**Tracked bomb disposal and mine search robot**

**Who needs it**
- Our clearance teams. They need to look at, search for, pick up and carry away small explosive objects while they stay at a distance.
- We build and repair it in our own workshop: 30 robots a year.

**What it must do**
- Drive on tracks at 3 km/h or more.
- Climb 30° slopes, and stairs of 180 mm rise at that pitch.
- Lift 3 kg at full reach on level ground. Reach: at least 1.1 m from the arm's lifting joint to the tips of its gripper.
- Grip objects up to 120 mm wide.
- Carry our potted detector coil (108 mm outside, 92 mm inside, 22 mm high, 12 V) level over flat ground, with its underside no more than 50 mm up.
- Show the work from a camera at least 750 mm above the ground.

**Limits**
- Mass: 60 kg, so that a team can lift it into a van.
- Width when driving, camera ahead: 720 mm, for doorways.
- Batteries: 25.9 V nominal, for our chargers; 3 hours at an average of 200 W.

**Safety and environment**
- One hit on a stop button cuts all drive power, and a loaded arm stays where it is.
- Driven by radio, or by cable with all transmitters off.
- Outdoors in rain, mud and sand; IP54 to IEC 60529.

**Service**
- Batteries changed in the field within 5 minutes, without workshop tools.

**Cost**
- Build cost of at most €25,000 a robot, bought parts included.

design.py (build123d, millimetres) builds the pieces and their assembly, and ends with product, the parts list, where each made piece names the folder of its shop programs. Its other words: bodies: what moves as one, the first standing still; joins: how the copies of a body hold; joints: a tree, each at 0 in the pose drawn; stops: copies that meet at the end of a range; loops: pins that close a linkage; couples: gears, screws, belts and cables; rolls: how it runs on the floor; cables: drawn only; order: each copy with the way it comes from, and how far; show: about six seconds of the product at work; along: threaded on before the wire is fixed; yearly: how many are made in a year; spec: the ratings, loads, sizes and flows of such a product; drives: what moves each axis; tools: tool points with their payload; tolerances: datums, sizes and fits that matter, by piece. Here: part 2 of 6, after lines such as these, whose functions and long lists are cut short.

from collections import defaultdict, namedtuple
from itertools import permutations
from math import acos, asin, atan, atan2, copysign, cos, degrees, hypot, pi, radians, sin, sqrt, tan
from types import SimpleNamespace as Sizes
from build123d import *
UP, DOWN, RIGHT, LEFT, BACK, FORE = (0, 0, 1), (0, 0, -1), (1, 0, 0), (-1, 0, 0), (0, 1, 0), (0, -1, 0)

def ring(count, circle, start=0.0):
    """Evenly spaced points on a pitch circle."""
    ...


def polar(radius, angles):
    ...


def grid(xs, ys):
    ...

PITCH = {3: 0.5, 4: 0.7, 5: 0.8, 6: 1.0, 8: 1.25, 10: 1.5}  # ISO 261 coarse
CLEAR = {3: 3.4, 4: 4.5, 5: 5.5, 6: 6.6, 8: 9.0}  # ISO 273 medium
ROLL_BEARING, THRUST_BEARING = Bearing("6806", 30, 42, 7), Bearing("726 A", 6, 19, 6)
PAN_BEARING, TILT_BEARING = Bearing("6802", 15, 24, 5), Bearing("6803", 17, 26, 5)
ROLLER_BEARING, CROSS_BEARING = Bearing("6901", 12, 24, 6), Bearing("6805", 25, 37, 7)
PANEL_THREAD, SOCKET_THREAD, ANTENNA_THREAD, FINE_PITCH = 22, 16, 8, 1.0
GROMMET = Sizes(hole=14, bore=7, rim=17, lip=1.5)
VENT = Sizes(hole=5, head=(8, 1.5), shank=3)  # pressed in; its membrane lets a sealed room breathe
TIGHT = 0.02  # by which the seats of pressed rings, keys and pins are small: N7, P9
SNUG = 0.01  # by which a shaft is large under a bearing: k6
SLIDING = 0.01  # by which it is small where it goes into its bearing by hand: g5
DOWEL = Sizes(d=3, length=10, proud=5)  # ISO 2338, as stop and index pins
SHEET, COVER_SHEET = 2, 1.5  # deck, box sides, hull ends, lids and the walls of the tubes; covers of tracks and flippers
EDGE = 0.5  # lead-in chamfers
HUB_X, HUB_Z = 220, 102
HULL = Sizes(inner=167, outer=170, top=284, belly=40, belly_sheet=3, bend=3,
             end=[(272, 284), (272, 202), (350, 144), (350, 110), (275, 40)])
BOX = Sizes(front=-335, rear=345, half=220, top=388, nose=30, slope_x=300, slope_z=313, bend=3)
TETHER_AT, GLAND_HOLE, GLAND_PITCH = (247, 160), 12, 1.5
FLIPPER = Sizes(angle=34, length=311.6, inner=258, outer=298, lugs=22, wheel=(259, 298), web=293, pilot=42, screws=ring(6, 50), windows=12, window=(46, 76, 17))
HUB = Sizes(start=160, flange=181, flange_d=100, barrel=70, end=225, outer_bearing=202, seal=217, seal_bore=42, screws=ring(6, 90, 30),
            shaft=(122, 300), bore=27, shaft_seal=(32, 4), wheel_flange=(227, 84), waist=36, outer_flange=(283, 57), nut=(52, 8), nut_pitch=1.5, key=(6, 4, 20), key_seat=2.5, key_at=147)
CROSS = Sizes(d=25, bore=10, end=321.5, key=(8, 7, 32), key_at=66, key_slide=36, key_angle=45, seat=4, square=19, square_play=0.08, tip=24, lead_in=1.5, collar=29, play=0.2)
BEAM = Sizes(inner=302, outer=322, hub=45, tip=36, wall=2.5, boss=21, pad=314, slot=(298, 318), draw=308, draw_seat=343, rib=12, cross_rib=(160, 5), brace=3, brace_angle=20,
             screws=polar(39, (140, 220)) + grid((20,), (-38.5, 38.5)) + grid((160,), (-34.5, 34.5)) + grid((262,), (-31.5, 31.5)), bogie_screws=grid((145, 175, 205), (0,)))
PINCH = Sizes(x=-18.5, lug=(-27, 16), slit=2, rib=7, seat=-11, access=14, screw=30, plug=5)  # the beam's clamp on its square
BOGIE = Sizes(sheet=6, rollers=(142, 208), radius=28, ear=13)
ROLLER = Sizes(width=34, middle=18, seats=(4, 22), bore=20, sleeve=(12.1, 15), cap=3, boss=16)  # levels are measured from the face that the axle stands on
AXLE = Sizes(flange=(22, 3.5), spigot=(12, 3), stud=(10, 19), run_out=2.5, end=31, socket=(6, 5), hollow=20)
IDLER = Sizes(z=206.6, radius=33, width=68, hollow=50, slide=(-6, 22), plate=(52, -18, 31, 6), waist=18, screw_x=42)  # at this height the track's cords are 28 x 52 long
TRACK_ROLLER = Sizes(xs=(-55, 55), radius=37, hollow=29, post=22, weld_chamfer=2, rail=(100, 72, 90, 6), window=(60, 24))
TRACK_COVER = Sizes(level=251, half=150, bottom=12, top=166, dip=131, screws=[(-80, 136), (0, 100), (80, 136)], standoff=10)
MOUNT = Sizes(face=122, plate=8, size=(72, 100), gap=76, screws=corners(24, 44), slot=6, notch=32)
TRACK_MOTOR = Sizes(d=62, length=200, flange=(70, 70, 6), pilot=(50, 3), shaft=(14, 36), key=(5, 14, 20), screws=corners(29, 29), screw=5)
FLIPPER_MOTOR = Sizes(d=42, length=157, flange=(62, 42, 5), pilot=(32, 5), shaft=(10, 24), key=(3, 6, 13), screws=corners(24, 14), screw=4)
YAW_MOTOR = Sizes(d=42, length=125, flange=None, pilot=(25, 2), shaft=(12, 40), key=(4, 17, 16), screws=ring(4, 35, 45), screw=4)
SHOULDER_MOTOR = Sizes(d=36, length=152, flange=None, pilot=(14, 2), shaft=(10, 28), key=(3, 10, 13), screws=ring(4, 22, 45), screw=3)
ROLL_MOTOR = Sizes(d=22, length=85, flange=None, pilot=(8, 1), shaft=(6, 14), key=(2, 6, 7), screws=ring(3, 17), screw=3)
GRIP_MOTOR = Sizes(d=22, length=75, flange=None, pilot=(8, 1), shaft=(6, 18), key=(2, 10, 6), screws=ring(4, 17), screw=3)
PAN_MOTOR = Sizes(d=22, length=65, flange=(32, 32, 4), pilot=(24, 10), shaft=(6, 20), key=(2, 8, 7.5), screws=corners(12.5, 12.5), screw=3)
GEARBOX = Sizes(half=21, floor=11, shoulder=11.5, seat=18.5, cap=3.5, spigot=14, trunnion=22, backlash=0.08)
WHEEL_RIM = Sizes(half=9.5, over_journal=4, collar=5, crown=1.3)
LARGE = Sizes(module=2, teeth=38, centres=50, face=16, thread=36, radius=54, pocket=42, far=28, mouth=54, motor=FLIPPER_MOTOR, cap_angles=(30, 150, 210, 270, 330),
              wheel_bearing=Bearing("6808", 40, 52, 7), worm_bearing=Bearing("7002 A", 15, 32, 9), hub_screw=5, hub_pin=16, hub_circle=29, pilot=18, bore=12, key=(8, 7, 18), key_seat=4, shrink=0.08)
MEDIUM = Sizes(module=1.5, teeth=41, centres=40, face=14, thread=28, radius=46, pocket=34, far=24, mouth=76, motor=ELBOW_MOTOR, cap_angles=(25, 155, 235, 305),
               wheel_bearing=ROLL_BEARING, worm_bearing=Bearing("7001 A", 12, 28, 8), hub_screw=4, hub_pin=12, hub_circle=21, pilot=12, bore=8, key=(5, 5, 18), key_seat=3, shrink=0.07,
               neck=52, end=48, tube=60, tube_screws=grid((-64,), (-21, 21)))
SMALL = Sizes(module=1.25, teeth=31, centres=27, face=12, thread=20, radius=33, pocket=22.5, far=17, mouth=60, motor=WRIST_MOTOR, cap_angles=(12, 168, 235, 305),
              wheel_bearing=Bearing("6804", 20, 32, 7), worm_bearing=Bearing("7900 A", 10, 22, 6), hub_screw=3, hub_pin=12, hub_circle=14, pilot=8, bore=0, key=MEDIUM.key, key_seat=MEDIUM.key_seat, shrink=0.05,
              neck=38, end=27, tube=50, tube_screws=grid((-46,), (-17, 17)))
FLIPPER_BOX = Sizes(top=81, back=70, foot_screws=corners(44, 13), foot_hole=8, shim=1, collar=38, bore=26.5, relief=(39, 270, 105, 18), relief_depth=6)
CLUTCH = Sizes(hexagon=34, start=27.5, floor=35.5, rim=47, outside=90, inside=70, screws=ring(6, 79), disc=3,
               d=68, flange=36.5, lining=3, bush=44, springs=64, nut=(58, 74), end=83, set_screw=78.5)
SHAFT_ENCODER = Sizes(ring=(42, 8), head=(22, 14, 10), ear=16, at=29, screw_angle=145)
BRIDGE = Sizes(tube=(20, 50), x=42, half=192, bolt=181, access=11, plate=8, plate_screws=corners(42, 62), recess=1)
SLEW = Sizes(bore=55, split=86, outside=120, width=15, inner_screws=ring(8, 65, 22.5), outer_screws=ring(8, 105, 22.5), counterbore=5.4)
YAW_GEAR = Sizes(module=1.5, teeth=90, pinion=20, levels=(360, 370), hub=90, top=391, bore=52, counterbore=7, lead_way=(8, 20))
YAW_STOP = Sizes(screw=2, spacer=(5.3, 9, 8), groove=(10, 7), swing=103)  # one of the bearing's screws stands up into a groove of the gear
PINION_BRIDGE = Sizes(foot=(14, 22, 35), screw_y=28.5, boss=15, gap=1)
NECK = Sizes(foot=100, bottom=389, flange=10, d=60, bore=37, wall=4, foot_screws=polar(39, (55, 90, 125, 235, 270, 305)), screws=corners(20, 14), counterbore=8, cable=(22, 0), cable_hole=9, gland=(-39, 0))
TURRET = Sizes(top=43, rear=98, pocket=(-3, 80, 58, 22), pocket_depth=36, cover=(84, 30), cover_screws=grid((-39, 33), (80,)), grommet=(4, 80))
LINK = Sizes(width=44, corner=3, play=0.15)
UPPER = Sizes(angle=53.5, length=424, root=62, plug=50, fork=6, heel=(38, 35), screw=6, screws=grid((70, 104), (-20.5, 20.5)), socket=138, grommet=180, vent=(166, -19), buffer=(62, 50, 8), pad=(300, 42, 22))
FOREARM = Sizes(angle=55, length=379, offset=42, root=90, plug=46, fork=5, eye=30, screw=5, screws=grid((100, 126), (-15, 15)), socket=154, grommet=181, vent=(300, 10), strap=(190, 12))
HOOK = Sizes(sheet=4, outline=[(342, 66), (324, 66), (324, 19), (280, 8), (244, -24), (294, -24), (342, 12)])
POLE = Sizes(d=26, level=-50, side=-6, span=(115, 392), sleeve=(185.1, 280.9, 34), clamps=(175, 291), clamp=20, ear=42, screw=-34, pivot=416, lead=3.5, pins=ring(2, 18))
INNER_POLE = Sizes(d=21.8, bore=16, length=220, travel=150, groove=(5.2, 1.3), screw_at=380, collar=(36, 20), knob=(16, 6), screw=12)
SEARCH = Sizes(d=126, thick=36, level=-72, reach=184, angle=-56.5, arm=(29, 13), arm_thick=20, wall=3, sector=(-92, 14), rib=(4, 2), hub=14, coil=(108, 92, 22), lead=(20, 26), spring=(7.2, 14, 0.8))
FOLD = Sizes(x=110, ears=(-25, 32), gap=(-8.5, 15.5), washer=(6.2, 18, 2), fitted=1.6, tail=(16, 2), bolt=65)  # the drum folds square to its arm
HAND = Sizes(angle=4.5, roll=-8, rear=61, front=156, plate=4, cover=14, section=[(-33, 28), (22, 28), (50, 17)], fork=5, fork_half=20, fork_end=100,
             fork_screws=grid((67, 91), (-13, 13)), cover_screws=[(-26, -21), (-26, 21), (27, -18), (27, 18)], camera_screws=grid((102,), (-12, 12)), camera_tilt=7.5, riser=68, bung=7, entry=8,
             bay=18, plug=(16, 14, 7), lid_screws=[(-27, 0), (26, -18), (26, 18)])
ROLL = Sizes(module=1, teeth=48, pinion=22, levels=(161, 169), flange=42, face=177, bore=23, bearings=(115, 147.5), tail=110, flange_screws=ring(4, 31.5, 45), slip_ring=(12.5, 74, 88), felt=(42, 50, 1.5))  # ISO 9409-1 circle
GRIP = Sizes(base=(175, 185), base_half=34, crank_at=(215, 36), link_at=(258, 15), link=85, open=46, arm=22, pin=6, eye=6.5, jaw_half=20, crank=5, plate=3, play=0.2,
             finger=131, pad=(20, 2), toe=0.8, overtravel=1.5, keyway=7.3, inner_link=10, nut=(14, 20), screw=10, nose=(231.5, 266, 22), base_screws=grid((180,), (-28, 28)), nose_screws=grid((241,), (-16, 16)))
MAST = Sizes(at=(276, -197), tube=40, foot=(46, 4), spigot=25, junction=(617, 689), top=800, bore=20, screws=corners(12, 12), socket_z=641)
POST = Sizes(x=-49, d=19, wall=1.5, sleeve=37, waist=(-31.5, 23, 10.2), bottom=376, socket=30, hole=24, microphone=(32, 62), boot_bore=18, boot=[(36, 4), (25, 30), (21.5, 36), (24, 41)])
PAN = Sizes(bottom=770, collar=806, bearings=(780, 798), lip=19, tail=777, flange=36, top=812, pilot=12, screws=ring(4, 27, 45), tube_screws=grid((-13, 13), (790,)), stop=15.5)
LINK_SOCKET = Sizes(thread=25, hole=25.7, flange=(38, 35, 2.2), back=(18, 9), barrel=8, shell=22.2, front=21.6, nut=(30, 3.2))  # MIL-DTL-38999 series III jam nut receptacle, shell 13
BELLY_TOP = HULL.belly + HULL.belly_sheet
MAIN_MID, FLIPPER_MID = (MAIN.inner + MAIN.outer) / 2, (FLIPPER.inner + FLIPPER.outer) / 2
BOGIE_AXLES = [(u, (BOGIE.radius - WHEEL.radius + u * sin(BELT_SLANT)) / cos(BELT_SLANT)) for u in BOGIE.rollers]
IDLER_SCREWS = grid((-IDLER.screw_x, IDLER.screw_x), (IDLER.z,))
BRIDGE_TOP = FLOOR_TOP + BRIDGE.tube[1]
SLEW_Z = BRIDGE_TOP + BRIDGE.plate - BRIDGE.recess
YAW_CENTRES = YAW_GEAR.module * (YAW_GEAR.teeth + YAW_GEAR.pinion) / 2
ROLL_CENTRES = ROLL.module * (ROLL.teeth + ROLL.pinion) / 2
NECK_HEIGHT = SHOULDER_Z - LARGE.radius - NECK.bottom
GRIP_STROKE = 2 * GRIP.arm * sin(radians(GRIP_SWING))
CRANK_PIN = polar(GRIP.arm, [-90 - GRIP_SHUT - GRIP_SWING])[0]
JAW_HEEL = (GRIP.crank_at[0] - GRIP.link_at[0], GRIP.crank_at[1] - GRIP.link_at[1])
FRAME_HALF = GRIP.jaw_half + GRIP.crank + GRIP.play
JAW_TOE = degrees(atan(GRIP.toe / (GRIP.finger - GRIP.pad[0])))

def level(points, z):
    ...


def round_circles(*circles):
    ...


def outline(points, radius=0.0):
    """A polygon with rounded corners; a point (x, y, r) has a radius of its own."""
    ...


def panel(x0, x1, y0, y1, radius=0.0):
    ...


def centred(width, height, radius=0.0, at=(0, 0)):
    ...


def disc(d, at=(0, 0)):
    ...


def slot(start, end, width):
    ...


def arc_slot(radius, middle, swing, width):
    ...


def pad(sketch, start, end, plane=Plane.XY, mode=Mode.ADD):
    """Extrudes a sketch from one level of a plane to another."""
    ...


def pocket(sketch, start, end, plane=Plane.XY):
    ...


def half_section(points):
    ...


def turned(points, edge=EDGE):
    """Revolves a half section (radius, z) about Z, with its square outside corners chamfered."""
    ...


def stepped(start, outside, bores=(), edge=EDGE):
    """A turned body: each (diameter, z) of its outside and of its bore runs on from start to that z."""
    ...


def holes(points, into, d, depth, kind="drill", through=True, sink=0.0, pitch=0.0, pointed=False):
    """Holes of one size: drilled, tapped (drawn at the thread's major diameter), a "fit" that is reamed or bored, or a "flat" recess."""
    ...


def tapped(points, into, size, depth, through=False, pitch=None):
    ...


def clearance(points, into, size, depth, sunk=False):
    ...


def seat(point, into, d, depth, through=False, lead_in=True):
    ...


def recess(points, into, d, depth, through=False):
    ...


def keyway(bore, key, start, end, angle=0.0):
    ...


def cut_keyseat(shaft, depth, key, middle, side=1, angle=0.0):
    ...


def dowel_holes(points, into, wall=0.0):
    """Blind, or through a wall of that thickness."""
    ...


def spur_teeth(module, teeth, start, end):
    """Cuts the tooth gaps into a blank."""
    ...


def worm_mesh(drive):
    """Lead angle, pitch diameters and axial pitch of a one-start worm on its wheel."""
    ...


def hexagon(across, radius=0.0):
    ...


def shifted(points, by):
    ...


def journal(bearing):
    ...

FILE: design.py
def make_idler_slide():  # pushed down in its slots, it takes up 8 mm of the track's length
    half, bottom, top, thick = IDLER.plate
    with BuildPart() as slide:
        pad(outline([(-half, bottom), (half, bottom), (half, top), (half - 20, top), (0, IDLER.waist), (20 - half, top), (-half, top)], 8), 0, thick)
        for x, _ in IDLER_SCREWS:
            pocket(slot(*[(x, z) for z in IDLER.slide], CLEAR[6]), 0, thick)
        holes([(0, 0, 0)], UP, TRACK_ROLLER.post + 0.2, thick)
    return slide.part


POST_LENGTH = MAIN_MID - ROLLER.middle - HULL.outer


def make_roller_post():
    (size, length), top = AXLE.stud, (0, 0, POST_LENGTH)
    core, radius, bevel = (size - PITCH[size]) / 2, TRACK_ROLLER.post / 2, TRACK_ROLLER.weld_chamfer
    with BuildPart() as post:
        turned([(core, 0), (radius - bevel, 0), (radius, bevel), (radius, POST_LENGTH), (core, POST_LENGTH)], edge=0.3)
        seat(top, DOWN, AXLE.spigot[0], AXLE.spigot[1] + AXLE.run_out, lead_in=False)
        tapped([top], DOWN, size, length + AXLE.run_out)
    return post.part


def make_track_cover():
    c = TRACK_COVER
    with BuildPart() as cover:
        pad(outline([(-c.half, c.bottom), (c.half, c.bottom), (c.half, c.top), (0, c.dip, 60), (-c.half, c.top)], 6), 0, COVER_SHEET)
        clearance(level(c.screws, 0), UP, 5, COVER_SHEET)
    return cover.part


def make_cover_standoff():
    length = TRACK_COVER.level - HULL.outer
    with BuildPart() as standoff:
        pad(hexagon(TRACK_COVER.standoff), 0, length)
        tapped([(0, 0, 0)], UP, 5, 15)
        tapped([(0, 0, length)], DOWN, 5, 15)
    return standoff.part


def make_motor_mount():
    height = HULL.inner - MOUNT.face
    with BuildPart() as mount:
        pad(centred(*MOUNT.size, 4), 0, height)
        pocket(centred(MOUNT.size[0] + 2, MOUNT.gap), MOUNT.plate, height)
        pocket(centred(MOUNT.notch, MOUNT.size[1] + 2), MOUNT.plate, height)
        seat((0, 0, 0), UP, TRACK_MOTOR.pilot[0] + 0.05, MOUNT.plate, through=True)
        tapped(level(TRACK_MOTOR.screws, 0), UP, TRACK_MOTOR.screw, MOUNT.plate, through=True)
        tapped(level(MOUNT.screws, height), DOWN, 6, 15)
    return mount.part


# ================================================================ Flippers; X runs from the hub to the tip
CROSS_TIP = HUB.shaft[1] + CROSS.lead_in


def make_cross_shaft():
    """Has a square for each flipper. Its ends are thinner than the seals' lips, and a cone leads these and the bearings on. Its key slides out of the clutch, so that it draws through the hubs."""
    c = CROSS
    end = [(c.d / 2, HUB.shaft[1]), (c.tip / 2, CROSS_TIP), (c.tip / 2, c.end - c.lead_in), (c.square / 2 - EDGE, c.end), (c.bore / 2, c.end)]
    with BuildPart() as shaft:
        turned(end + [(r, -z) for r, z in end[::-1]], edge=0)
        cut_keyseat(c.d, c.seat, (c.key[0] + TIGHT, c.key[1], c.key[2] + c.key_slide), c.key_at + c.key_slide / 2, angle=c.key_angle)
        for side in (-1, 1):
            pocket(disc(2 * c.d) - centred(c.square - c.square_play, c.square - c.square_play), side * CROSS_TIP, side * c.end)
    return shaft.part


def beam_outline(inset=0.0):
    return round_circles((0, 0, BEAM.hub - inset), (FLIPPER.length, 0, BEAM.tip - inset))


PINCH_LEVEL = (BEAM.inner + BEAM.outer) / 2


def pinch_slit():
    pocket(panel(-BEAM.hub - 1, 0, -PINCH.slit / 2, PINCH.slit / 2), HUB.shaft[1], BEAM.outer)


def make_flipper_beam():
    """The square stands on its corners, and a slit runs from the rear one: the screw across it draws all four flats onto the shaft. 4 of its 15 kN close the play."""
    floor, p = BEAM.inner + BEAM.wall, PINCH
    with BuildPart() as beam:
        pad(beam_outline(), BEAM.inner, BEAM.outer)
        pad(disc(CROSS.collar), HUB.shaft[1] + CROSS.play, BEAM.inner)  # meets the bearing's inner ring
        with BuildSketch() as hollow:
            add(beam_outline(BEAM.wall))
            Circle(BEAM.boss, mode=Mode.SUBTRACT)
            with Locations(*BEAM.screws):
                Circle(4.5, mode=Mode.SUBTRACT)
            add(panel(p.lug[0], 0, -p.lug[1], p.lug[1]), mode=Mode.SUBTRACT)
            add(panel(-BEAM.hub, 2 * p.x - p.lug[0], -BEAM.hub, -p.lug[1]), mode=Mode.SUBTRACT)
            add(panel(-BEAM.hub, 0, -p.rib / 2, p.rib / 2), mode=Mode.SUBTRACT)
            for end in polar(BEAM.cross_rib[0], (-BEAM.brace_angle, BEAM.brace_angle)):  # two ribs lead side load and twist from the walls into the boss
                add(slot((0, 0), end, BEAM.brace), mode=Mode.SUBTRACT)
            add(slot(BEAM.bogie_screws[0], BEAM.bogie_screws[-1], BEAM.rib), mode=Mode.SUBTRACT)
            add(centred(BEAM.cross_rib[1], 2 * BEAM.hub, at=(BEAM.cross_rib[0], 0)), mode=Mode.SUBTRACT)
            add(panel(BEAM.draw_seat - 8, FLIPPER.length + BEAM.tip, -BEAM.tip, BEAM.tip), mode=Mode.SUBTRACT)
            fillet([v for v in hollow.vertices() if is_corner(hollow.sketch, v)], 4.5)
        pocket(hollow.sketch, BEAM.pad, BEAM.outer)
        with BuildSketch() as deep:
            add(hollow.sketch)
            add(panel(BEAM.slot[0] - 12, FLIPPER.length + BEAM.tip, -BEAM.tip, BEAM.tip), mode=Mode.SUBTRACT)
            fillet([v for v in deep.vertices() if is_corner(deep.sketch, v)], 4.5)
        pocket(deep.sketch, floor, BEAM.pad)
        pocket(slot((BEAM.slot[0], 0), (BEAM.slot[1], 0), 12), BEAM.inner, BEAM.pad)
        pocket(Rot(Z=45) * centred(CROSS.square, CROSS.square, 2.6), HUB.shaft[1], BEAM.outer)
        recess([(0, 0, HUB.shaft[1] + CROSS.play)], UP, CROSS.d + 0.4, BEAM.inner - HUB.shaft[1] - CROSS.play)
        recess([(p.x, -BEAM.hub, PINCH_LEVEL)], BACK, p.access, BEAM.hub + p.seat)
        clearance([(p.x, p.seat, PINCH_LEVEL)], BACK, 8, -p.seat - p.slit / 2)
        tapped([(p.x, p.slit / 2, PINCH_LEVEL)], BACK, 8, p.screw + p.seat, through=True)
        pinch_slit()
        tapped(level(BEAM.screws, BEAM.outer), DOWN, 4, 10)
        tapped(level(BEAM.bogie_screws, BEAM.inner), UP, 6, 12)
        pocket(panel(BEAM.draw_seat, FLIPPER.length + 2 * BEAM.tip, -8, 8, 4.2), BEAM.inner, BEAM.draw + 4.5)  # takes the draw screw's head
        clearance([(BEAM.draw_seat, 0, BEAM.draw)], LEFT, 4, BEAM.draw_seat - BEAM.slot[1])
    return beam.part


def is_corner(sketch, vertex):
    """Whether two edges of a sketch meet at an angle there."""
    here = Vector(vertex)
    ways = [e.tangent_at(t) for e in sketch.edges() for t in (0, 1) if (e.position_at(t) - here).length < 1e-5]
    return len(ways) == 2 and abs(ways[0].dot(ways[1])) < 0.999


def make_flipper_cover():
    with BuildPart() as cover:
        pad(beam_outline(), 0, COVER_SHEET)
        clearance(level(BEAM.screws, 0), UP, 4, COVER_SHEET)
    return cover.part


def make_bogie():  # when the clutch slips with one roller on the obstacle, it bends with 160 MPa of its 240
    with BuildPart() as bogie:
        pad(round_circles(*[(*p, BOGIE.ear) for p in (*BOGIE_AXLES, BEAM.bogie_screws[-1], BEAM.bogie_screws[0])]), 0, BOGIE.sheet)
        holes(level(BOGIE_AXLES, 0), UP, AXLE.spigot[0], BOGIE.sheet, "fit")
        clearance(level(BEAM.bogie_screws, 0), UP, 6, BOGIE.sheet)
    return bogie.part


# ================================================================ Worm drives
def cap_radius(drive):
    return drive.pocket + 8.5


def cap_screws(drive):
    return polar(drive.pocket + 4, drive.cap_angles)


def land(bearing):
    """The largest shoulder that touches a bearing's inner ring alone."""
    return bearing.bore + 0.3 * (bearing.outside - bearing.bore)


def worm_bores(drive):
    """The wheel's chamber with its bearing seat, open to +Z, and the worm's bore, open to -X."""
    g, wheel, worm = GEARBOX, drive.wheel_bearing, drive.worm_bearing
    recess([(0, 0, g.half)], DOWN, 2 * cap_radius(drive) + 0.6, g.cap)
    seat((0, 0, g.half - g.cap), DOWN, 2 * drive.pocket, g.half - g.cap + g.floor)
    seat((0, 0, -g.floor), DOWN, wheel.outside, g.seat - g.floor)
    recess([(0, 0, -g.seat)], DOWN, wheel.outside - 5, 0.8)
    recess([(0, 0, -g.seat)], DOWN, wheel.bore + 0.6, g.half - g.seat, through=True)
    tapped(level(cap_screws(drive), g.half - g.cap), DOWN, 3, 8)
    bottom = drive.far + worm.width + 0.1
    seat((-drive.mouth, drive.centres, 0), RIGHT, worm.outside - TIGHT, drive.mouth + bottom)  # the worm's bearings slide in while the housing is warm
    recess([(bottom, drive.centres, 0)], RIGHT, worm.outside - 6, 1)


def on_mouth(drive, points, x=None):
    return [(-drive.mouth if x is None else x, drive.centres + y, z) for y, z in points]


ENCODER_SCREWS = grid((-SHAFT_ENCODER.ear, SHAFT_ENCODER.ear), (SHAFT_ENCODER.at,))


def make_flipper_gear_housing():
    r, foot, b = LARGE.radius, BELLY_TOP + FLIPPER_BOX.shim - HUB_Z, FLIPPER_BOX
    with BuildPart() as housing:
        pad(outline([(-r, foot), (r, foot), (r, 20, 20), (44, b.back), (-30, b.back, 11), (-38, b.top), (-r, b.top)], 2), -GEARBOX.half, GEARBOX.half)
        worm_bores(LARGE)
        tapped(on_mouth(LARGE, FLIPPER_MOTOR.screws), RIGHT, FLIPPER_MOTOR.screw, 9)
        tapped([(x, foot, z) for x, z in b.foot_screws], BACK, 6, 12)
        tapped(level(ENCODER_SCREWS, -GEARBOX.half), UP, 3, 6)
        pocket(arc_slot(*b.relief), -GEARBOX.half, b.relief_depth - GEARBOX.half)
    return housing.part


def make_turret():
    r, t = LARGE.radius, TURRET
    with BuildPart() as turret:
        pad(round_circles((t.top - 4, t.rear - 4, 4), (2 - r, t.rear - 2, 2), (0, 0, r), (t.top + 20, 45, -20)), -GEARBOX.half, GEARBOX.half)
        worm_bores(LARGE)
        pocket(centred(*t.pocket[2:], 6.5, t.pocket[:2]), GEARBOX.half - t.pocket_depth, GEARBOX.half)  # the harness turns here
        tapped(level(t.cover_screws, GEARBOX.half), DOWN, 3, 8)
        tapped(on_mouth(LARGE, NECK.screws), RIGHT, 5, 11)
        holes(on_mouth(LARGE, [NECK.cable]), RIGHT, NECK.cable_hole, r + t.pocket[0] - t.pocket[2] / 2 + 12, through=False)
    return turret.part


def make_turret_cover():
    with BuildPart() as cover:
        pad(centred(*TURRET.cover, 4, TURRET.pocket[:2]), 0, SHEET)
        clearance(level(TURRET.cover_screws, 0), UP, 3, SHEET)
        holes([(*TURRET.grommet, 0)], UP, GROMMET.hole, SHEET)
    return cover.part


def plug_section(depth, at=(0, 0)):
    """What fits into an arm tube."""
    return centred(depth - 2 * SHEET - 2 * LINK.play, LINK.width - 2 * SHEET - 2 * LINK.play, 2, at)


PLUG_HALF = LINK.width / 2 - SHEET - LINK.play


def link_housing(drive):
    """The gearbox at the end of an arm tube, with the spigot that the tube takes."""
    near, back = drive.centres - drive.tube / 2, drive.centres + drive.tube / 2
    with BuildPart() as housing:
        pad(round_circles((drive.end - 2, back - 2, 2), (-drive.neck, back, 0), (-drive.neck, near - 6, 0), (0, 0, drive.radius)), -GEARBOX.half, GEARBOX.half)
        pad(plug_section(drive.tube, (drive.centres, 0)), -drive.mouth, -drive.neck, Plane.YZ)
        worm_bores(drive)
        tapped(on_mouth(drive, drive.motor.screws), RIGHT, drive.motor.screw, 7.5)
        for side in (-1, 1):
            tapped(level(shifted(drive.tube_screws, (0, drive.centres)), side * PLUG_HALF), (0, 0, -side), 4, 8)
    return housing.part


def make_elbow_housing():
    return link_housing(MEDIUM)


def make_wrist_housing():
    return link_housing(SMALL)


def gearbox_cap(drive):
    g, bearing = GEARBOX, drive.wheel_bearing
    with BuildPart() as cap:
        stepped(g.shoulder, [(bearing.outside + 6, g.spigot), (2 * drive.pocket - 0.05, g.half - g.cap), (2 * cap_radius(drive), g.half)],
                [(bearing.outside, g.seat + 0.1), (bearing.outside - 5, g.seat + 0.9), (bearing.bore + 0.6, g.half)], edge=0.4)
        clearance(level(cap_screws(drive), g.half), DOWN, 3, g.cap, sunk=True)
    return cap.part


def make_large_cap():
    return gearbox_cap(LARGE)


def make_elbow_cap():
    return gearbox_cap(MEDIUM)


def make_wrist_cap():
    return gearbox_cap(SMALL)


def worm_groove(drive):
    """Root radius, and the groove's width at the root."""
    mesh = worm_mesh(drive)
    return mesh.worm / 2 - 1.25 * drive.module, mesh.pitch / 2 + GEARBOX.backlash * drive.module - 2.5 * drive.module * mesh.flank


def worm_start(drive):
    return drive.motor.pilot[1] - drive.mouth


def worm_journals(drive):
    """Diameter, start and end of each. The near bearing is pressed on; the far one cannot pass the wheel and waits in the housing, so its journal slides in."""
    bearing, start = drive.worm_bearing, worm_start(drive)
    return (journal(bearing), start, start + bearing.width), (bearing.bore - SLIDING, drive.far, drive.far + bearing.width)


def worm(drive):
    mesh, (root, width), ((near_d, start, near_end), (far_d, far_start, end)) = worm_mesh(drive), worm_groove(drive), worm_journals(drive)
    half, rise, shaft = drive.thread / 2, 2.5 * drive.module, drive.motor.shaft[0]
    neck, spread = round(2 * root - 0.3, 1), width / 2 + rise * mesh.flank
    groove = half_section([(root, -width / 2), (root + rise, -spread), (root + rise, spread), (root, width / 2)])
    one_turn = Solid.sweep(groove, Wire([Edge.make_helix(mesh.pitch, mesh.pitch, root)]), is_frenet=True)
    with BuildPart() as shaft_part:
        stepped(start, [(near_d, near_end), (neck, -half), (mesh.worm + 2 * drive.module, half), (neck, far_start), (far_d, end)], edge=0.3)
        count = int(half / mesh.pitch) + 2
        for k in range(-count, count):
            add(Pos(Z=k * mesh.pitch) * one_turn, mode=Mode.SUBTRACT, clean=False)
        seat((0, 0, start), UP, shaft + 0.02, 2.5 * shaft)
        keyway(shaft, drive.motor.key[0], start, start + 1.5 * shaft)
    return shaft_part.part


def make_large_worm():
    return worm(LARGE)


def make_elbow_worm():
    return worm(MEDIUM)


def make_wrist_worm():
    return worm(SMALL)


def rim_bore(drive):
    return drive.wheel_bearing.bore + WHEEL_RIM.over_journal


def rim_keyseats(drive):
    for side in (-1, 1):
        cut_keyseat(rim_bore(drive), drive.key_seat, drive.key, 0, side)


def wheel_hub(drive):
    """Two journals, and between them the seat that the warmed rim is pressed onto (H7/u6), against a collar."""
    g, bearing, seat_d = GEARBOX, drive.wheel_bearing, rim_bore(drive)
    return [(journal(bearing), -g.shoulder), (land(bearing), -g.floor), (seat_d + WHEEL_RIM.collar, -WHEEL_RIM.half), (seat_d + drive.shrink, WHEEL_RIM.half), (seat_d - 2, g.shoulder), (journal(bearing), g.trunnion)]


def hub_screws(drive):
    return polar(drive.hub_circle / 2, (60, 120, 240, 300))


def hub_pins(drive):
    """Two pins as thick as the screws carry the torque into each fork."""
    return ring(2, drive.hub_circle)


def arm_wheel(drive):
    end = GEARBOX.trunnion
    with BuildPart() as wheel:
        stepped(-end - 4, [(drive.pilot - 0.03, -end), *wheel_hub(drive), (drive.pilot - 0.03, end + 4)], [(drive.bore, end + 4)], edge=0.3)
        for side in (-1, 1):
            tapped(level(hub_screws(drive), side * end), (0, 0, -side), drive.hub_screw, 2 * drive.hub_screw + 2.5)
            holes(level(hub_pins(drive), side * end), (0, 0, -side), drive.hub_screw, drive.hub_pin - 3.5, "fit", through=False, pointed=True)
        rim_keyseats(drive)
    return wheel.part


def make_shoulder_wheel():
    return arm_wheel(LARGE)


def make_elbow_wheel():
    return arm_wheel(MEDIUM)


def make_wrist_wheel():
    return arm_wheel(SMALL)


def make_flipper_worm_wheel():  # turns free of the cross shaft, and drives the clutch by its hexagon
    with BuildPart() as wheel:
        stepped(-GEARBOX.trunnion, [*wheel_hub(LARGE), (FLIPPER_BOX.collar, CLUTCH.floor)], [(FLIPPER_BOX.bore, CLUTCH.floor)], edge=0.3)
        pocket(disc(2 * FLIPPER_BOX.collar) - hexagon(CLUTCH.hexagon - 0.06), CLUTCH.start - 1, CLUTCH.floor)
        rim_keyseats(LARGE)
    return wheel.part


def make_clutch_cup():  # reaches over the slip hub's flange to its disc
    c = CLUTCH
    with BuildPart() as cup:
        stepped(c.start, [(c.hexagon + 16, c.floor - 4), (c.outside, c.rim)], [(c.hexagon - 4, c.floor), (c.inside, c.rim)])
        pocket(hexagon(c.hexagon, 3.5), c.start, c.floor)
        tapped(level(c.screws, c.rim), DOWN, 5, c.rim - c.floor + 4, through=True)
    return cup.part


def make_clutch_disc():  # runs between the slip hub's linings
    with BuildPart() as plate:
        pad(disc(CLUTCH.outside), 0, CLUTCH.disc)
        holes([(0, 0, 0)], UP, CLUTCH.bush + 0.3, CLUTCH.disc)
        clearance(level(CLUTCH.screws, 0), UP, 5, CLUTCH.disc)
    return plate.part


# ================================================================ Yaw axis
def tube_section(width, height):
    return Face(centred(width, height, LINK.corner).outer_wire(), [centred(width - 2 * SHEET, height - 2 * SHEET, LINK.corner - SHEET).outer_wire()])


def make_bridge_tube():  # each screw clamps one wall, and is reached through the other
    with BuildPart() as tube:
        pad(tube_section(*BRIDGE.tube), -BRIDGE.half, BRIDGE.half, Plane.YZ)
        for along, side in ((BRIDGE.plate_screws[-1][1], 1), (BRIDGE.bolt, -1)):
            clearance([(x, 0, side * BRIDGE.tube[1] / 2) for x in (-along, along)], (0, 0, -side), 6, SHEET)
            holes([(x, 0, -side * BRIDGE.tube[1] / 2) for x in (-along, along)], (0, 0, side), BRIDGE.access, SHEET)
    return tube.part


PINION_BRIDGE_SCREWS = grid((YAW_CENTRES,), (-PINION_BRIDGE.screw_y, PINION_BRIDGE.screw_y))
PINION_SEAT = YAW_GEAR.levels[1] + PINION_BRIDGE.gap


def make_pinion_bridge():  # carries the tip of the yaw motor's shaft
    (width, inner, outer), foot, top = PINION_BRIDGE.foot, BRIDGE_TOP + BRIDGE.plate, PINION_SEAT + ROLLER_BEARING.width
    end = outer - width / 2
    with BuildPart() as bridge:
        pad(round_circles((0, -end, width / 2), (0, 0, PINION_BRIDGE.boss), (0, end, width / 2), (0, 0, PINION_BRIDGE.boss)), foot, top)
        pocket(centred(4 * PINION_BRIDGE.boss, 2 * inner), foot, PINION_SEAT)
        seat((0, 0, PINION_SEAT), UP, ROLLER_BEARING.outside - TIGHT, ROLLER_BEARING.width, through=True)
        tapped([(0, y, foot) for _, y in PINION_BRIDGE_SCREWS], UP, 5, 10)
    return bridge.part


def make_yaw_plate():
    (x, y), top = BRIDGE.plate_screws[-1], BRIDGE.plate
    with BuildPart() as plate:
        pad(round_circles((x, y, 10), (-x, y, 10), (0, 0, 68), (-x, -y, 10), (x, -y, 10), (YAW_CENTRES, -PINION_BRIDGE.screw_y, 10), (YAW_CENTRES, 0, 26), (YAW_CENTRES, PINION_BRIDGE.screw_y, 10)), 0, top)
        seat((0, 0, top), DOWN, SLEW.outside + 0.1, BRIDGE.recess)
        recess([(0, 0, top)], DOWN, SLEW.split + 4, top, through=True)
        tapped(level(SLEW.outer_screws, top - BRIDGE.recess), DOWN, 5, top - BRIDGE.recess, through=True)
        tapped(level(BRIDGE.plate_screws, top), DOWN, 6, top, through=True)
        seat((YAW_CENTRES, 0, top), DOWN, YAW_MOTOR.pilot[0] + 0.03, top, through=True)
        clearance(level(shifted(YAW_MOTOR.screws, (YAW_CENTRES, 0)), top), DOWN, YAW_MOTOR.screw, top)
        clearance(level(PINION_BRIDGE_SCREWS, top), DOWN, 5, top)
    return plate.part


def make_yaw_gear():
    g, face = YAW_GEAR, SLEW_Z + SLEW.width
    with BuildPart() as gear:
        stepped(face - 3, [(SLEW.bore - 0.04, face), (SLEW.split - 6, g.levels[0]), (g.module * (g.teeth + 2), g.levels[1]), (g.hub - 0.05, g.top)], [(g.bore, g.top)], edge=0.3)
        recess(level(SLEW.inner_screws, g.top), DOWN, 9.5, g.counterbore)
        clearance(level(SLEW.inner_screws, g.top - g.counterbore), DOWN, 5, g.top - g.counterbore - face)
        tapped(level(NECK.foot_screws, g.top), DOWN, 5, 11)
        x, y = SLEW.outer_screws[YAW_STOP.screw]
        pocket(arc_slot(hypot(x, y), degrees(atan2(y, x)), YAW_STOP.swing, YAW_STOP.groove[0]), g.levels[0], g.levels[0] + YAW_STOP.groove[1])
        pocket(slot(NECK.gland, (0, 0), g.lead_way[0]), g.top - g.lead_way[1], g.top)  # the detector's lead
        spur_teeth(g.module, g.teeth, *g.levels)
    return gear.part


def pinion(module, teeth, motor, hub, width):
    """Sits on the motor's keyed shaft with retaining compound."""
    outside = [(module * (teeth - 4), hub)] * bool(hub) + [(module * (teeth + 2), hub + width)]
    with BuildPart() as gear:
        stepped(0, outside, [(motor.shaft[0] + 0.04, hub + width)], edge=0.3)
        keyway(motor.shaft[0], motor.key[0], 0, hub + width)
        spur_teeth(module, teeth, hub, hub + width)
    return gear.part


def make_yaw_pinion():
    return pinion(YAW_GEAR.module, YAW_GEAR.pinion, YAW_MOTOR, 7, YAW_GEAR.levels[1] - YAW_GEAR.levels[0] + 1)


def make_neck():
    """The arm's round foot and neck; the shoulder motor hangs inside."""
    n, register, (retainer, rise) = NECK, YAW_GEAR.top - NECK.bottom, LARGE.motor.pilot
    with BuildPart() as neck:
        stepped(0, [(n.foot, n.flange), (n.d, NECK_HEIGHT), (retainer - 0.05, NECK_HEIGHT + rise)],
                [(YAW_GEAR.hub, register), (n.bore, NECK_HEIGHT - n.wall), (SHOULDER_MOTOR.pilot[0] + 0.03, NECK_HEIGHT + 1), (retainer - 3.6, NECK_HEIGHT + rise)], edge=0.4)
        clearance(level(n.foot_screws, n.flange), DOWN, 5, n.flange - register)
        recess(level(n.screws, register), UP, 9.5, n.counterbore - register)
        clearance(level(n.screws, NECK_HEIGHT), DOWN, 5, NECK_HEIGHT - n.counterbore)
        clearance(level(SHOULDER_MOTOR.screws, NECK_HEIGHT + 1), DOWN, SHOULDER_MOTOR.screw, n.wall + 1)
        holes([(*n.cable, NECK_HEIGHT)], DOWN, n.cable_hole, NECK_HEIGHT - register)
        tapped([(*n.gland, register)], UP, GLAND_HOLE, n.flange - register, through=True, pitch=GLAND_PITCH)
    return neck.part


# ================================================================ Arm links; X runs along the tube from the joint before
def arm_tube(link, drive):
    with BuildPart() as tube:
        pad(tube_section(drive.tube, LINK.width), link.root, link.length - drive.neck, Plane.YZ)
        for side in (-1, 1):
            clearance(level(link.screws, side * LINK.width / 2), (0, 0, -side), link.screw, SHEET)
            clearance(level(shifted(drive.tube_screws, (link.length, 0)), side * LINK.width / 2), (0, 0, -side), 4, SHEET)
        recess([(link.socket, 0, LINK.width / 2)], DOWN, LINK_SOCKET.hole, SHEET, through=True)
        holes([(link.grommet, 0, LINK.width / 2)], DOWN, GROMMET.hole, SHEET)
        holes([(*link.vent, LINK.width / 2)], DOWN, VENT.hole, SHEET, "fit")
    return tube.part


def make_upper_arm_tube():
    return arm_tube(UPPER, MEDIUM)


def make_forearm_tube():
    return arm_tube(FOREARM, SMALL)


def root_plug(link, drive):  # closes the tube and takes the fork's screws
    with BuildPart() as plug:
        pad(plug_section(drive.tube), link.root, link.root + link.plug, Plane.YZ)
        pocket(centred(2 * (link.screws[-1][1] - link.screw), 2 * PLUG_HALF - 6, 6.5), link.root + 4, link.root + link.plug, Plane.YZ)
        for side in (-1, 1):
            tapped(level(link.screws, side * PLUG_HALF), (0, 0, -side), link.screw, 12)
    return plug.part


def make_upper_arm_plug():
    return root_plug(UPPER, MEDIUM)


def make_forearm_plug():
    return root_plug(FOREARM, SMALL)


def fork_plate(shape, thickness, drive, screws, size):
    with BuildPart() as plate:
        pad(shape, 0, thickness)
        seat((0, 0, thickness), DOWN, drive.pilot, thickness, through=True, lead_in=False)
        clearance(level(hub_screws(drive), thickness), DOWN, drive.hub_screw, thickness)
        holes(level(hub_pins(drive), thickness), DOWN, drive.hub_screw + 0.05, thickness, "fit")
        clearance(level(screws, thickness), DOWN, size, thickness)
    return plate.part


def make_shoulder_fork():
    (heel, half), end, tube = UPPER.heel, UPPER.root + UPPER.plug, MEDIUM.tube / 2
    shape = outline([(-heel, -half), (heel, -half), (end, -tube), (end, tube), (heel, half), (-heel, half)], 4)
    return fork_plate(shape, UPPER.fork, LARGE, UPPER.screws, UPPER.screw)


def make_elbow_fork():
    f, tube = FOREARM, SMALL.tube / 2 - 4
    shape = round_circles((0, 0, f.eye), (f.root, f.offset - tube - 14, -10), (f.root + f.plug - 4, f.offset - tube, 4), (f.root + f.plug - 4, f.offset + tube, 4), (f.root - 6, f.offset + tube, 4))
    return fork_plate(shape, f.fork, MEDIUM, shifted(f.screws, (0, f.offset)), f.screw)

def make_wrist_fork():
    end, half = HAND.fork_end - 5, HAND.fork_half - 5
    return fork_plate(round_circles((0, 0, HAND.fork_half), (end, -half, 5), (end, half, 5)), HAND.fork, SMALL, HAND.fork_screws, 4)


HOOK_SCREWS = shifted(SMALL.tube_screws, (FOREARM.length, FOREARM.offset))


def make_rake_hook():
    with BuildPart() as hook:
        pad(outline(HOOK.outline, 2), 0, HOOK.sheet)
        clearance(level(HOOK_SCREWS, 0), UP, 4, HOOK.sheet)
    return hook.part


def cushion(length, width, thickness):
    with BuildPart() as block:
        pad(centred(length, width, 2), 0, thickness)
    return block.part


def make_arm_buffer():
    return cushion(UPPER.buffer[1], LINK.width - 8, UPPER.buffer[2])


def make_rest_pad():
    return cushion(UPPER.pad[1], LINK.width - 6, UPPER.pad[2])


# ================================================================ Mine detector; Z runs along the pole
def make_detector_pole():
    with BuildPart() as pole:
        pad(disc(POLE.d) - disc(POLE.d - 2 * SHEET), *POLE.span)
        clearance([(-POLE.d / 2, 0, INNER_POLE.screw_at)], RIGHT, 5, SHEET + 1)
    return pole.part


GROOVE_FLOOR = INNER_POLE.groove[1] - INNER_POLE.d / 2


def pole_groove():
    """The thumb screw's tip runs in it: it keeps the pole from turning, stops it at both ends and clamps it."""
    p = INNER_POLE
    pocket(slot((0, p.screw_at - p.travel), (0, p.screw_at), p.groove[0]), -p.d, GROOVE_FLOOR, Plane.YZ)


def make_inner_pole():
    with BuildPart() as pole:
        pad(disc(INNER_POLE.d) - disc(INNER_POLE.bore), POLE.span[1] - INNER_POLE.length, POLE.span[1])
        pole_groove()
    return pole.part


def make_pole_collar():
    (d, length), middle = INNER_POLE.collar, INNER_POLE.screw_at
    with BuildPart() as collar:
        stepped(middle - length / 2, [(d, middle + length / 2)], [(POLE.d + 0.1, middle + length / 2)], edge=1)
        tapped([(-d / 2, 0, middle)], RIGHT, 5, (d - POLE.d) / 2 + 1, through=True)
    return collar.part


def make_pole_sleeve():
    with BuildPart() as sleeve:
        stepped(POLE.sleeve[0], [(POLE.sleeve[2], POLE.sleeve[1])], [(POLE.d + 0.1, POLE.sleeve[1])], edge=1)
    return sleeve.part


CLAMP_FOOT = -POLE.level - LINK.width / 2


def make_pole_clamp():
    """Its foot is welded to the arm; the screw across the slit draws it shut on the pole."""
    r = POLE.d / 2 + 5
    with BuildPart() as clamp:
        pad(outline([(-POLE.ear, -9), (-r - 9, -9, 6), (-r - 1, -r, 6), (r, -r, r - 2), (r, CLAMP_FOOT, 0), (-r + 4, CLAMP_FOOT, 0), (-r + 4, 20, 6), (-r - 10, 9, 6), (-POLE.ear, 9)], 2), 0, POLE.clamp)
        seat((0, 0, POLE.clamp), DOWN, POLE.d, POLE.clamp, through=True)
        pocket(panel(-POLE.ear - 1, 0, -1, 1), 0, POLE.clamp)
        clearance([(POLE.screw, -9, POLE.clamp / 2)], BACK, 5, 8)
        tapped([(POLE.screw, 1, POLE.clamp / 2)], BACK, 5, 8, through=True)
    return clamp.part


def make_pole_saddle():
    r = POLE.d / 2 + 4
    with BuildPart() as saddle:
        pad(outline([(-r, -r, r - 1), (r, -r, r - 1), (r, CLAMP_FOOT), (-r, CLAMP_FOOT)]), 0, POLE.clamp)
        seat((0, 0, POLE.clamp), DOWN, POLE.d + 0.1, POLE.clamp, through=True)
    return saddle.part


TONGUE = SEARCH.level + SEARCH.arm_thick - POLE.level


POLE_PINS = [(x, TONGUE, POLE.pivot) for x, _ in POLE.pins]
FOLD_PLANE = Plane(origin=(FOLD.x, 0, SEARCH.arm_thick / 2), x_dir=RIGHT, z_dir=FORE)


def make_pole_end():
    start, end = POLE.span[1] - 25, POLE.pivot + 11
    with BuildPart() as plug:
        stepped(start, [(INNER_POLE.bore - 0.1, POLE.span[1]), (POLE.d, end)])
        pocket(panel(-POLE.d, POLE.d, -POLE.d, TONGUE), POLE.pivot - 21, end)
        tapped([(0, TONGUE, POLE.pivot)], BACK, 6, POLE.d / 2 - TONGUE, through=True)
        dowel_holes(POLE_PINS, BACK)
        holes([(0, POLE.lead, start)], UP, 5, 33, through=False)  # the coil's lead is potted in here with sealant
        pocket(slot((0, POLE.pivot - 17), (0, POLE.pivot - 9), 7), -POLE.d, -0.5, Plane.XZ)
    return plug.part


def make_search_arm():
    """About its screw, where two pins keep its angle to the pole; its forked end takes the drum."""
    s, r, pin, (tail, ledge) = SEARCH, SEARCH.arm_thick / 2, POLE.pins[0][0], FOLD.tail
    with BuildPart() as arm:
        pad(round_circles((0, 0, s.arm[1]), (s.reach - s.d / 2, 4, s.arm[0])), 0, s.arm_thick)
        pocket(panel(FOLD.x, s.reach, -s.d, s.d), 0, s.arm_thick)
        pad(disc(2 * r - 0.4), -FOLD.ears[1], -FOLD.ears[0], FOLD_PLANE)
        pocket(outline([(-r, -2 * r), (2 * r, -2 * r), (2 * r, 2 * r), (-tail - 3.5, 2 * r), (-tail - 3.5, ledge), (-r, ledge)]), -FOLD.gap[1], -FOLD.gap[0], FOLD_PLANE)
        holes([(FOLD.x, FOLD.ears[0], r)], BACK, 6.3, FOLD.ears[1] - FOLD.ears[0])
        clearance([(0, 0, 0)], UP, 6, s.arm_thick)
        holes(level(polar(pin, [90 - s.angle]), s.arm_thick), DOWN, DOWEL.d + 0.2, DOWEL.proud + 1)
        pocket(Rot(Z=-90 - s.angle) * slot((pin - 0.4, 0), (pin + 0.4, 0), DOWEL.d + 0.2), s.arm_thick - DOWEL.proud - 1, s.arm_thick)
    return arm.part


def make_search_head():
    """The coil's drum; the face with the sunk sector and its two ribs lies at z = 0. Its lug's tail stops it in line with the arm, the lug's belly square to it."""
    s, centre, r, half, (tail, ledge) = SEARCH, (SEARCH.reach, 0), SEARCH.d / 2, SEARCH.arm_thick / 2, FOLD.tail
    sector = outline(shifted([(0, 0), *polar(2 * r, (s.sector[0], sum(s.sector) / 2, s.sector[1]))], centre))
    lug = round_circles((0, 0, half - 0.5), (half, -half, 0), (2 * half, -half, 0), (2 * half, half, 0), (-tail, half, 0), (-tail, ledge, 0), (0.5 - half, ledge, 0))
    with BuildPart() as head:
        pad(disc(s.d, centre), 0, s.thick)
        pad(lug, FOLD.fitted - FOLD.gap[1], -FOLD.fitted - FOLD.gap[0], FOLD_PLANE)
        pocket(sector, 0, 5)
        for end in shifted(polar(r - s.rib[0] / 2 - 0.5, s.sector), centre):
            pad(slot(centre, end, s.rib[0]), -s.rib[1], 5)
        pad(disc(s.hub, centre), -s.rib[1], 5)
        pocket(disc(s.d - 2 * s.wall, centre), 5 + s.wall, s.thick)
        pocket(disc(s.d - s.wall, centre), s.thick - SHEET, s.thick)
        holes([(s.reach - r, *s.lead)], RIGHT, 3.5, 3 * s.wall)  # the coil's lead
        holes([(FOLD.x, FOLD.gap[0], half)], BACK, 6.3, FOLD.gap[1] - FOLD.gap[0])
    return head.part


def make_search_head_lid():  # faces the ground; it is bonded in, so that no metal lies in the coil
    with BuildPart() as lid:
        pad(disc(SEARCH.d - SEARCH.wall - 0.6), 0, SHEET)
    return lid.part


# ================================================================ Hand; Z runs along the roll axis from the wrist, X is up
PLATE_TOP = HAND.front + HAND.plate
ROLL_SEAT = ROLL.bearings[1] + ROLL_BEARING.width
HAND_TOP = HAND.section[-1][0]


def hand_section():
    return outline([(x, -y) for x, y in HAND.section] + HAND.section[::-1], 3)


def make_hand_housing():
    h, (ring_d, bay_floor, ring_end), side_plane = HAND, ROLL.slip_ring, Plane(origin=(0, 0, 0), x_dir=UP, z_dir=BACK)
    with BuildPart() as housing:
        pad(hand_section(), h.rear, h.front)
        for side in (-1, 1):
            pocket(panel(0, h.fork_end + 0.5, -h.fork_half - 0.5, h.fork_half + 0.5, 5.2), side * LINK.width / 2, side * LINK.width, side_plane)
            tapped([(v, side * LINK.width / 2, u) for u, v in h.fork_screws], (0, -side, 0), 4, 8.5)
        seat((0, 0, h.front), DOWN, ROLL_BEARING.outside, h.front - ROLL.bearings[0])
        recess([(0, 0, ROLL.bearings[0])], DOWN, ROLL_BEARING.outside - 4, 8)
        recess([(0, 0, ROLL.bearings[0] - 8)], DOWN, ROLL.bore + 1, ROLL.bearings[0] - 8 - ring_end)
        recess([(ROLL_CENTRES, 0, h.front)], DOWN, ROLL_MOTOR.d + 1, h.front - bay_floor + 1)
        pocket(slot((0, 0), (ROLL_CENTRES, 0), h.bay), h.rear, bay_floor)  # the wiring bay
        recess([(0, 0, h.rear), (ROLL_CENTRES, 0, h.rear)], UP, ROLL_MOTOR.d + 1, bay_floor - h.rear)
        recess([(0, 0, bay_floor)], UP, ring_d + 0.1, ring_end - bay_floor, through=True)
        holes([(HAND_TOP, 0, h.riser)], LEFT, h.bung, 6)  # the camera's lead
        tapped(level(h.lid_screws, h.rear), UP, 3, 6)
        tapped(level(h.cover_screws, h.front), DOWN, 4, 9)
        tapped([(HAND_TOP, w, u) for u, w in h.camera_screws], LEFT, 3, 6)
    return housing.part


def make_hand_lid():  # shuts the wiring bay; the harness enters through it
    with BuildPart() as lid:
        pad(outline([(HAND.section[0][0], -21), (20, -21), (26, -25), (HAND_TOP, -HAND.section[-1][1]), (HAND_TOP, HAND.section[-1][1]), (26, 25), (20, 21), (HAND.section[0][0], 21)], 3), 0, SHEET)
        holes([(ROLL_CENTRES, 0, SHEET)], DOWN, HAND.entry, SHEET)
        clearance(level(HAND.lid_screws, SHEET), DOWN, 3, SHEET, sunk=True)
    return lid.part


def make_roll_motor_plate():
    with BuildPart() as plate:
        pad(hand_section(), HAND.front, PLATE_TOP)
        pad(disc(ROLL_BEARING.outside - 0.1), ROLL_SEAT + 0.1, HAND.front)
        recess([(0, 0, PLATE_TOP)], DOWN, ROLL_BEARING.outside - 5, PLATE_TOP - ROLL_SEAT - 0.1, through=True)
        seat((ROLL_CENTRES, 0, PLATE_TOP), DOWN, ROLL_MOTOR.pilot[0] + 0.03, HAND.plate, through=True, lead_in=False)
        clearance(level(shifted(ROLL_MOTOR.screws, (ROLL_CENTRES, 0)), PLATE_TOP), DOWN, 3, HAND.plate, sunk=True)
        clearance(level(HAND.cover_screws, PLATE_TOP), DOWN, 4, HAND.plate)
    return plate.part


def make_roll_gear_cover():
    top, room = PLATE_TOP + HAND.cover, ROLL.levels[1] + 2
    with BuildPart() as cover:
        pad(hand_section(), PLATE_TOP, top)
        recess([(0, 0, PLATE_TOP)], UP, ROLL.module * (ROLL.teeth + 4), room - PLATE_TOP)
        recess([(ROLL_CENTRES, 0, PLATE_TOP)], UP, ROLL.module * (ROLL.pinion + 4), room - PLATE_TOP)
        recess([(0, 0, room)], UP, ROLL.flange + 0.8, top - room, through=True)
        recess(level(HAND.cover_screws, top), DOWN, 8, 5)
        clearance(level(HAND.cover_screws, top - 5), DOWN, 4, HAND.cover - 5)
    return cover.part


CIRCLIPS = {30: (28.6, 1.5, 35.2), 15: (14.3, 1, 17.2), 12: (11.5, 1, 14.5)}  # spiral rings without lugs, in DIN 471 grooves: groove, thickness, outside


def clip_groove(bearing, shoulder):
    groove, thickness, _ = CIRCLIPS[bearing.bore]
    return [(journal(bearing), shoulder - thickness - 0.1), (groove, shoulder)]


def make_roll_spindle():
    r = ROLL
    with BuildPart() as spindle:
        stepped(r.tail, [*clip_groove(ROLL_BEARING, r.bearings[0]), (journal(ROLL_BEARING), ROLL_SEAT), (land(ROLL_BEARING), r.levels[0]),
                         (r.module * (r.teeth + 2), r.levels[1]), (r.flange - 0.04, r.face)], [(r.bore, r.face)], edge=0.35)
        tapped(level(r.flange_screws, r.face), DOWN, 5, 9.5)
        spur_teeth(r.module, r.teeth, *r.levels)
    return spindle.part


def bearing_sleeve(bearing, levels):  # keeps two outer rings apart
    length = levels[1] - levels[0] - bearing.width
    with BuildPart() as sleeve:
        stepped(0, [(bearing.outside - 0.1, length)], [(bearing.outside - 4, length)], edge=0.3)
    return sleeve.part


def make_roll_sleeve():
    return bearing_sleeve(ROLL_BEARING, ROLL.bearings)


def make_roll_pinion():
    return pinion(ROLL.module, ROLL.pinion, ROLL_MOTOR, 0, ROLL.levels[1] - ROLL.levels[0] + 1)


# ================================================================ Gripper; the flat pieces lie with X forward and Y toward their jaw
def make_gripper_base():
    rear, front = GRIP.base
    with BuildPart() as base:
        pad(centred(2 * FRAME_HALF, 2 * GRIP.base_half, 2), rear, front)
        seat((0, 0, rear), UP, ROLL.flange, ROLL.face - rear)
        seat((0, 0, ROLL.face), UP, GRIP_MOTOR.pilot[0] + 0.03, front - ROLL.face, through=True, lead_in=False)
        clearance(level(ROLL.flange_screws, ROLL.face), UP, 5, front - ROLL.face)
        clearance(level(GRIP_MOTOR.screws, ROLL.face), UP, 3, front - ROLL.face)
        for side in (-1, 1):
            tapped([(side * FRAME_HALF, w, u) for u, w in GRIP.base_screws], (-side, 0, 0), 4, 9)
    return base.part


def both_sides(point):
    return [(point[0], -point[1]), point]


def pin_holes(points, top, depth, play=-TIGHT):
    holes(level(points, top), DOWN, GRIP.pin + play, depth, "fit")


def make_gripper_plate():
    (cu, cw), (lu, lw), rear, half = GRIP.crank_at, GRIP.link_at, GRIP.base[0] + 3, GRIP.base_half - 3
    with BuildPart() as plate:
        pad(round_circles((rear, -half, 3), (cu, -cw, 9), (lu, -lw, 8), (lu, lw, 8), (cu, cw, 9), (rear, half, 3)), 0, GRIP.plate)
        pin_holes(both_sides(GRIP.crank_at) + both_sides(GRIP.link_at), GRIP.plate, GRIP.plate)
        clearance(level(GRIP.base_screws + GRIP.nose_screws, GRIP.plate), DOWN, 4, GRIP.plate)
    return plate.part


def make_gripper_nose():
    """Takes the lead screw's thrust and the pivots of the inner links."""
    (rear, front, half), gap = GRIP.nose, GRIP.inner_link / 2 + GRIP.play
    with BuildPart() as nose:
        pad(outline([(rear, -half, 1), (front, -half, 7), (front, half, 7), (rear, half, 1)]), -FRAME_HALF, FRAME_HALF)
        pocket(panel(GRIP.link_at[0] - 9, front + 1, -half - 1, half + 1), -gap, gap)
        seat((rear, 0, 0), RIGHT, THRUST_BEARING.outside, THRUST_BEARING.width + 0.6)
        recess([(rear + THRUST_BEARING.width + 0.6, 0, 0)], RIGHT, THRUST_BEARING.outside - 5, 1)
        pin_holes(both_sides(GRIP.link_at), FRAME_HALF, 2 * FRAME_HALF, 0.2)
        for side in (-1, 1):
            tapped(level(GRIP.nose_screws, side * FRAME_HALF), (0, 0, -side), 4, 9)
    return nose.part


NUT_OPEN = GRIP.crank_at[0] + GRIP_STROKE / 2
SCREW_COLLAR = NUT_OPEN - GRIP_STROKE - GRIP.overtravel - GRIP.nut[0] / 2  # the pads meet, and the nut stays clear of it
SCREW_END = GRIP.nose[0] + 0.5


def make_lead_screw():
    start, shaft = GRIP.base[1] + 1, GRIP_MOTOR.shaft[0]
    with BuildPart() as screw:
        stepped(start, [(11, SCREW_COLLAR - 7), (14, SCREW_COLLAR), (GRIP.screw - 2.2, SCREW_COLLAR + 3), (GRIP.screw, SCREW_END), (THRUST_BEARING.bore + SNUG / 2, SCREW_END + THRUST_BEARING.width)], edge=0.3)
        seat((0, 0, start), UP, shaft + 0.02, 10, lead_in=False)
        keyway(shaft, GRIP_MOTOR.key[0], start, start + GRIP.keyway)
    return screw.part


def make_grip_nut():
    """Slides between the cranks, whose pins run in its two slots."""
    (length, half), height = GRIP.nut, GRIP.jaw_half - GRIP.play
    with BuildPart() as nut:
        pad(centred(length, 2 * half, 1), -height, height)
        for side in (-1, 1):
            pocket(slot((0, side * (GRIP.crank_at[1] - GRIP.arm - 0.5)), (0, side * 2 * half), GRIP.pin + 0.1), -height, height)
        tapped([(length / 2, 0, 0)], LEFT, GRIP.screw, length, through=True)
    return nut.part


def make_crank():
    eye, (u, w) = GRIP.eye, CRANK_PIN
    with BuildPart() as crank:
        pad(round_circles((0, 0, eye + 1), (u, w, eye - 0.5), (10.5, -13, -5), (GRIP.link, 0, eye)), 0, GRIP.crank)
        pin_holes([(0, 0)], GRIP.crank, GRIP.crank, 0.05)
        pin_holes([CRANK_PIN, (GRIP.link, 0)], GRIP.crank, GRIP.crank)
    return crank.part


def make_inner_link():
    half = GRIP.inner_link / 2
    with BuildPart() as link:
        pad(slot((0, 0), (GRIP.link, 0), 2 * GRIP.eye - 1), -half, half)
        pin_holes([(0, 0), (GRIP.link, 0)], half, 2 * half, 0.05)
    return link.part


def make_jaw():
    """Its face is toed in, so that the tips meet first and take up the play of the pins."""
    tip = Vector(GRIP.finger - 1, 1 - GRIP.eye).rotate(Axis.Z, -JAW_TOE)
    eye, height, gap = GRIP.eye, GRIP.jaw_half - GRIP.play, GRIP.inner_link / 2 + GRIP.play
    sideways = Plane(origin=(0, 0, 0), x_dir=RIGHT, z_dir=BACK)
    with BuildPart() as jaw:
        pad(round_circles((*JAW_HEEL, eye), (0, 0, eye), (tip.X, tip.Y, 1), (GRIP.finger - 2, 6, 2), (18, 18, -10)), -height, height)
        pocket(panel(JAW_HEEL[0] - 20, eye + 3, -gap, gap, 4.2), -eye - 1, eye + 2.5, sideways)
        pocket(panel(16, GRIP.finger - 8, 3.5 - height, height - 3.5, 6.5), -eye + 5, 20, sideways)
        pin_holes([(0, 0)], height, 2 * height)
        pin_holes([JAW_HEEL], height, 2 * height, 0.05)
    return jaw.part


def make_jaw_pad():
    return cushion(GRIP.finger - GRIP.pad[0] - 2, 2 * GRIP.jaw_half - 2, GRIP.pad[1])


# ================================================================ Mast and head
MAST_PLUG = MAST.tube - 2 * SHEET - 2 * LINK.play
MAST_START = BOX.top + MAST.foot[1]


def make_mast_foot():
    side, flange = MAST.foot
    with BuildPart() as foot:
        pad(centred(side, side, 4), 0, flange)
        pad(centred(MAST_PLUG, MAST_PLUG, 2), flange, flange + MAST.spigot)
        recess([(0, 0, 0)], UP, MAST.bore, flange + MAST.spigot, through=True)
        tapped(level(MAST.screws, 0), UP, 5, 12)
    return foot.part


def make_lower_mast_tube():
    with BuildPart() as tube:
        pad(tube_section(MAST.tube, MAST.tube), MAST_START, MAST.junction[0])
    return tube.part


def make_upper_mast_tube():
    with BuildPart() as tube:
        pad(tube_section(MAST.tube, MAST.tube), MAST.junction[1], MAST.top)
        for side in (-1, 1):
            clearance([(x, side * MAST.tube / 2, z) for x, z in PAN.tube_screws], (0, -side, 0), 4, SHEET)
    return tube.part


JUNCTION_HALF = MAST.tube / 2 + 1.5


def make_mast_junction():
    """Joins the mast's tubes, carries the head cable's socket and holds the short post."""
    (bottom, top), h, (x, y, r) = MAST.junction, JUNCTION_HALF - 3, POST.waist
    with BuildPart() as junction:
        pad(round_circles((h, -h, 3), (h, h, 3), (-h, h, 3), (x, y, -r), (POST.x, 0, POST.sleeve / 2), (x, -y, -r), (-h, -h, 3)), bottom, top)
        pad(centred(MAST_PLUG, MAST_PLUG, 2), bottom - 12, top + 12)
        recess([(0, 0, top + 12)], DOWN, MAST.bore + 10, top - bottom + 24, through=True)
        tapped([(JUNCTION_HALF, 0, MAST.socket_z)], LEFT, SOCKET_THREAD, 11, through=True, pitch=FINE_PITCH)
        recess([(POST.x, 0, bottom)], UP, POST.d + 0.1, POST.socket)
        holes([(POST.x, 0, top)], DOWN, SOCKET_THREAD - FINE_PITCH, top - bottom - POST.socket)
        tapped([(POST.x, 0, top)], DOWN, SOCKET_THREAD, 12, pitch=FINE_PITCH)
    return junction.part


def make_post_tube():
    with BuildPart() as tube:
        pad(disc(POST.d) - disc(POST.d - 2 * POST.wall), POST.bottom, MAST.junction[0] + POST.socket)
    return tube.part


PAN_SEAT = PAN.bearings[1] + PAN_BEARING.width


def make_pan_housing():
    with BuildPart() as housing:
        pad(centred(MAST_PLUG, MAST_PLUG, 2), PAN.bottom, MAST.top)
        pad(centred(MAST.tube, MAST.tube, LINK.corner), MAST.top, PAN.collar)
        seat((0, 0, PAN.bottom), UP, PAN_BEARING.outside, PAN_SEAT + 0.1 - PAN.bottom)
        recess([(0, 0, PAN_SEAT)], UP, PAN.lip, PAN.collar - PAN_SEAT, through=True)
        tapped(level(PAN_MOTOR.screws, PAN.bottom), UP, PAN_MOTOR.screw, 7.5)
        dowel_holes([(PAN.stop, PAN.stop, PAN.collar)], DOWN)
        for side in (-1, 1):
            tapped([(x, side * MAST_PLUG / 2, z) for x, z in PAN.tube_screws], (0, -side, 0), 4, 7.5)
    return housing.part


def make_pan_sleeve():
    return bearing_sleeve(PAN_BEARING, PAN.bearings)
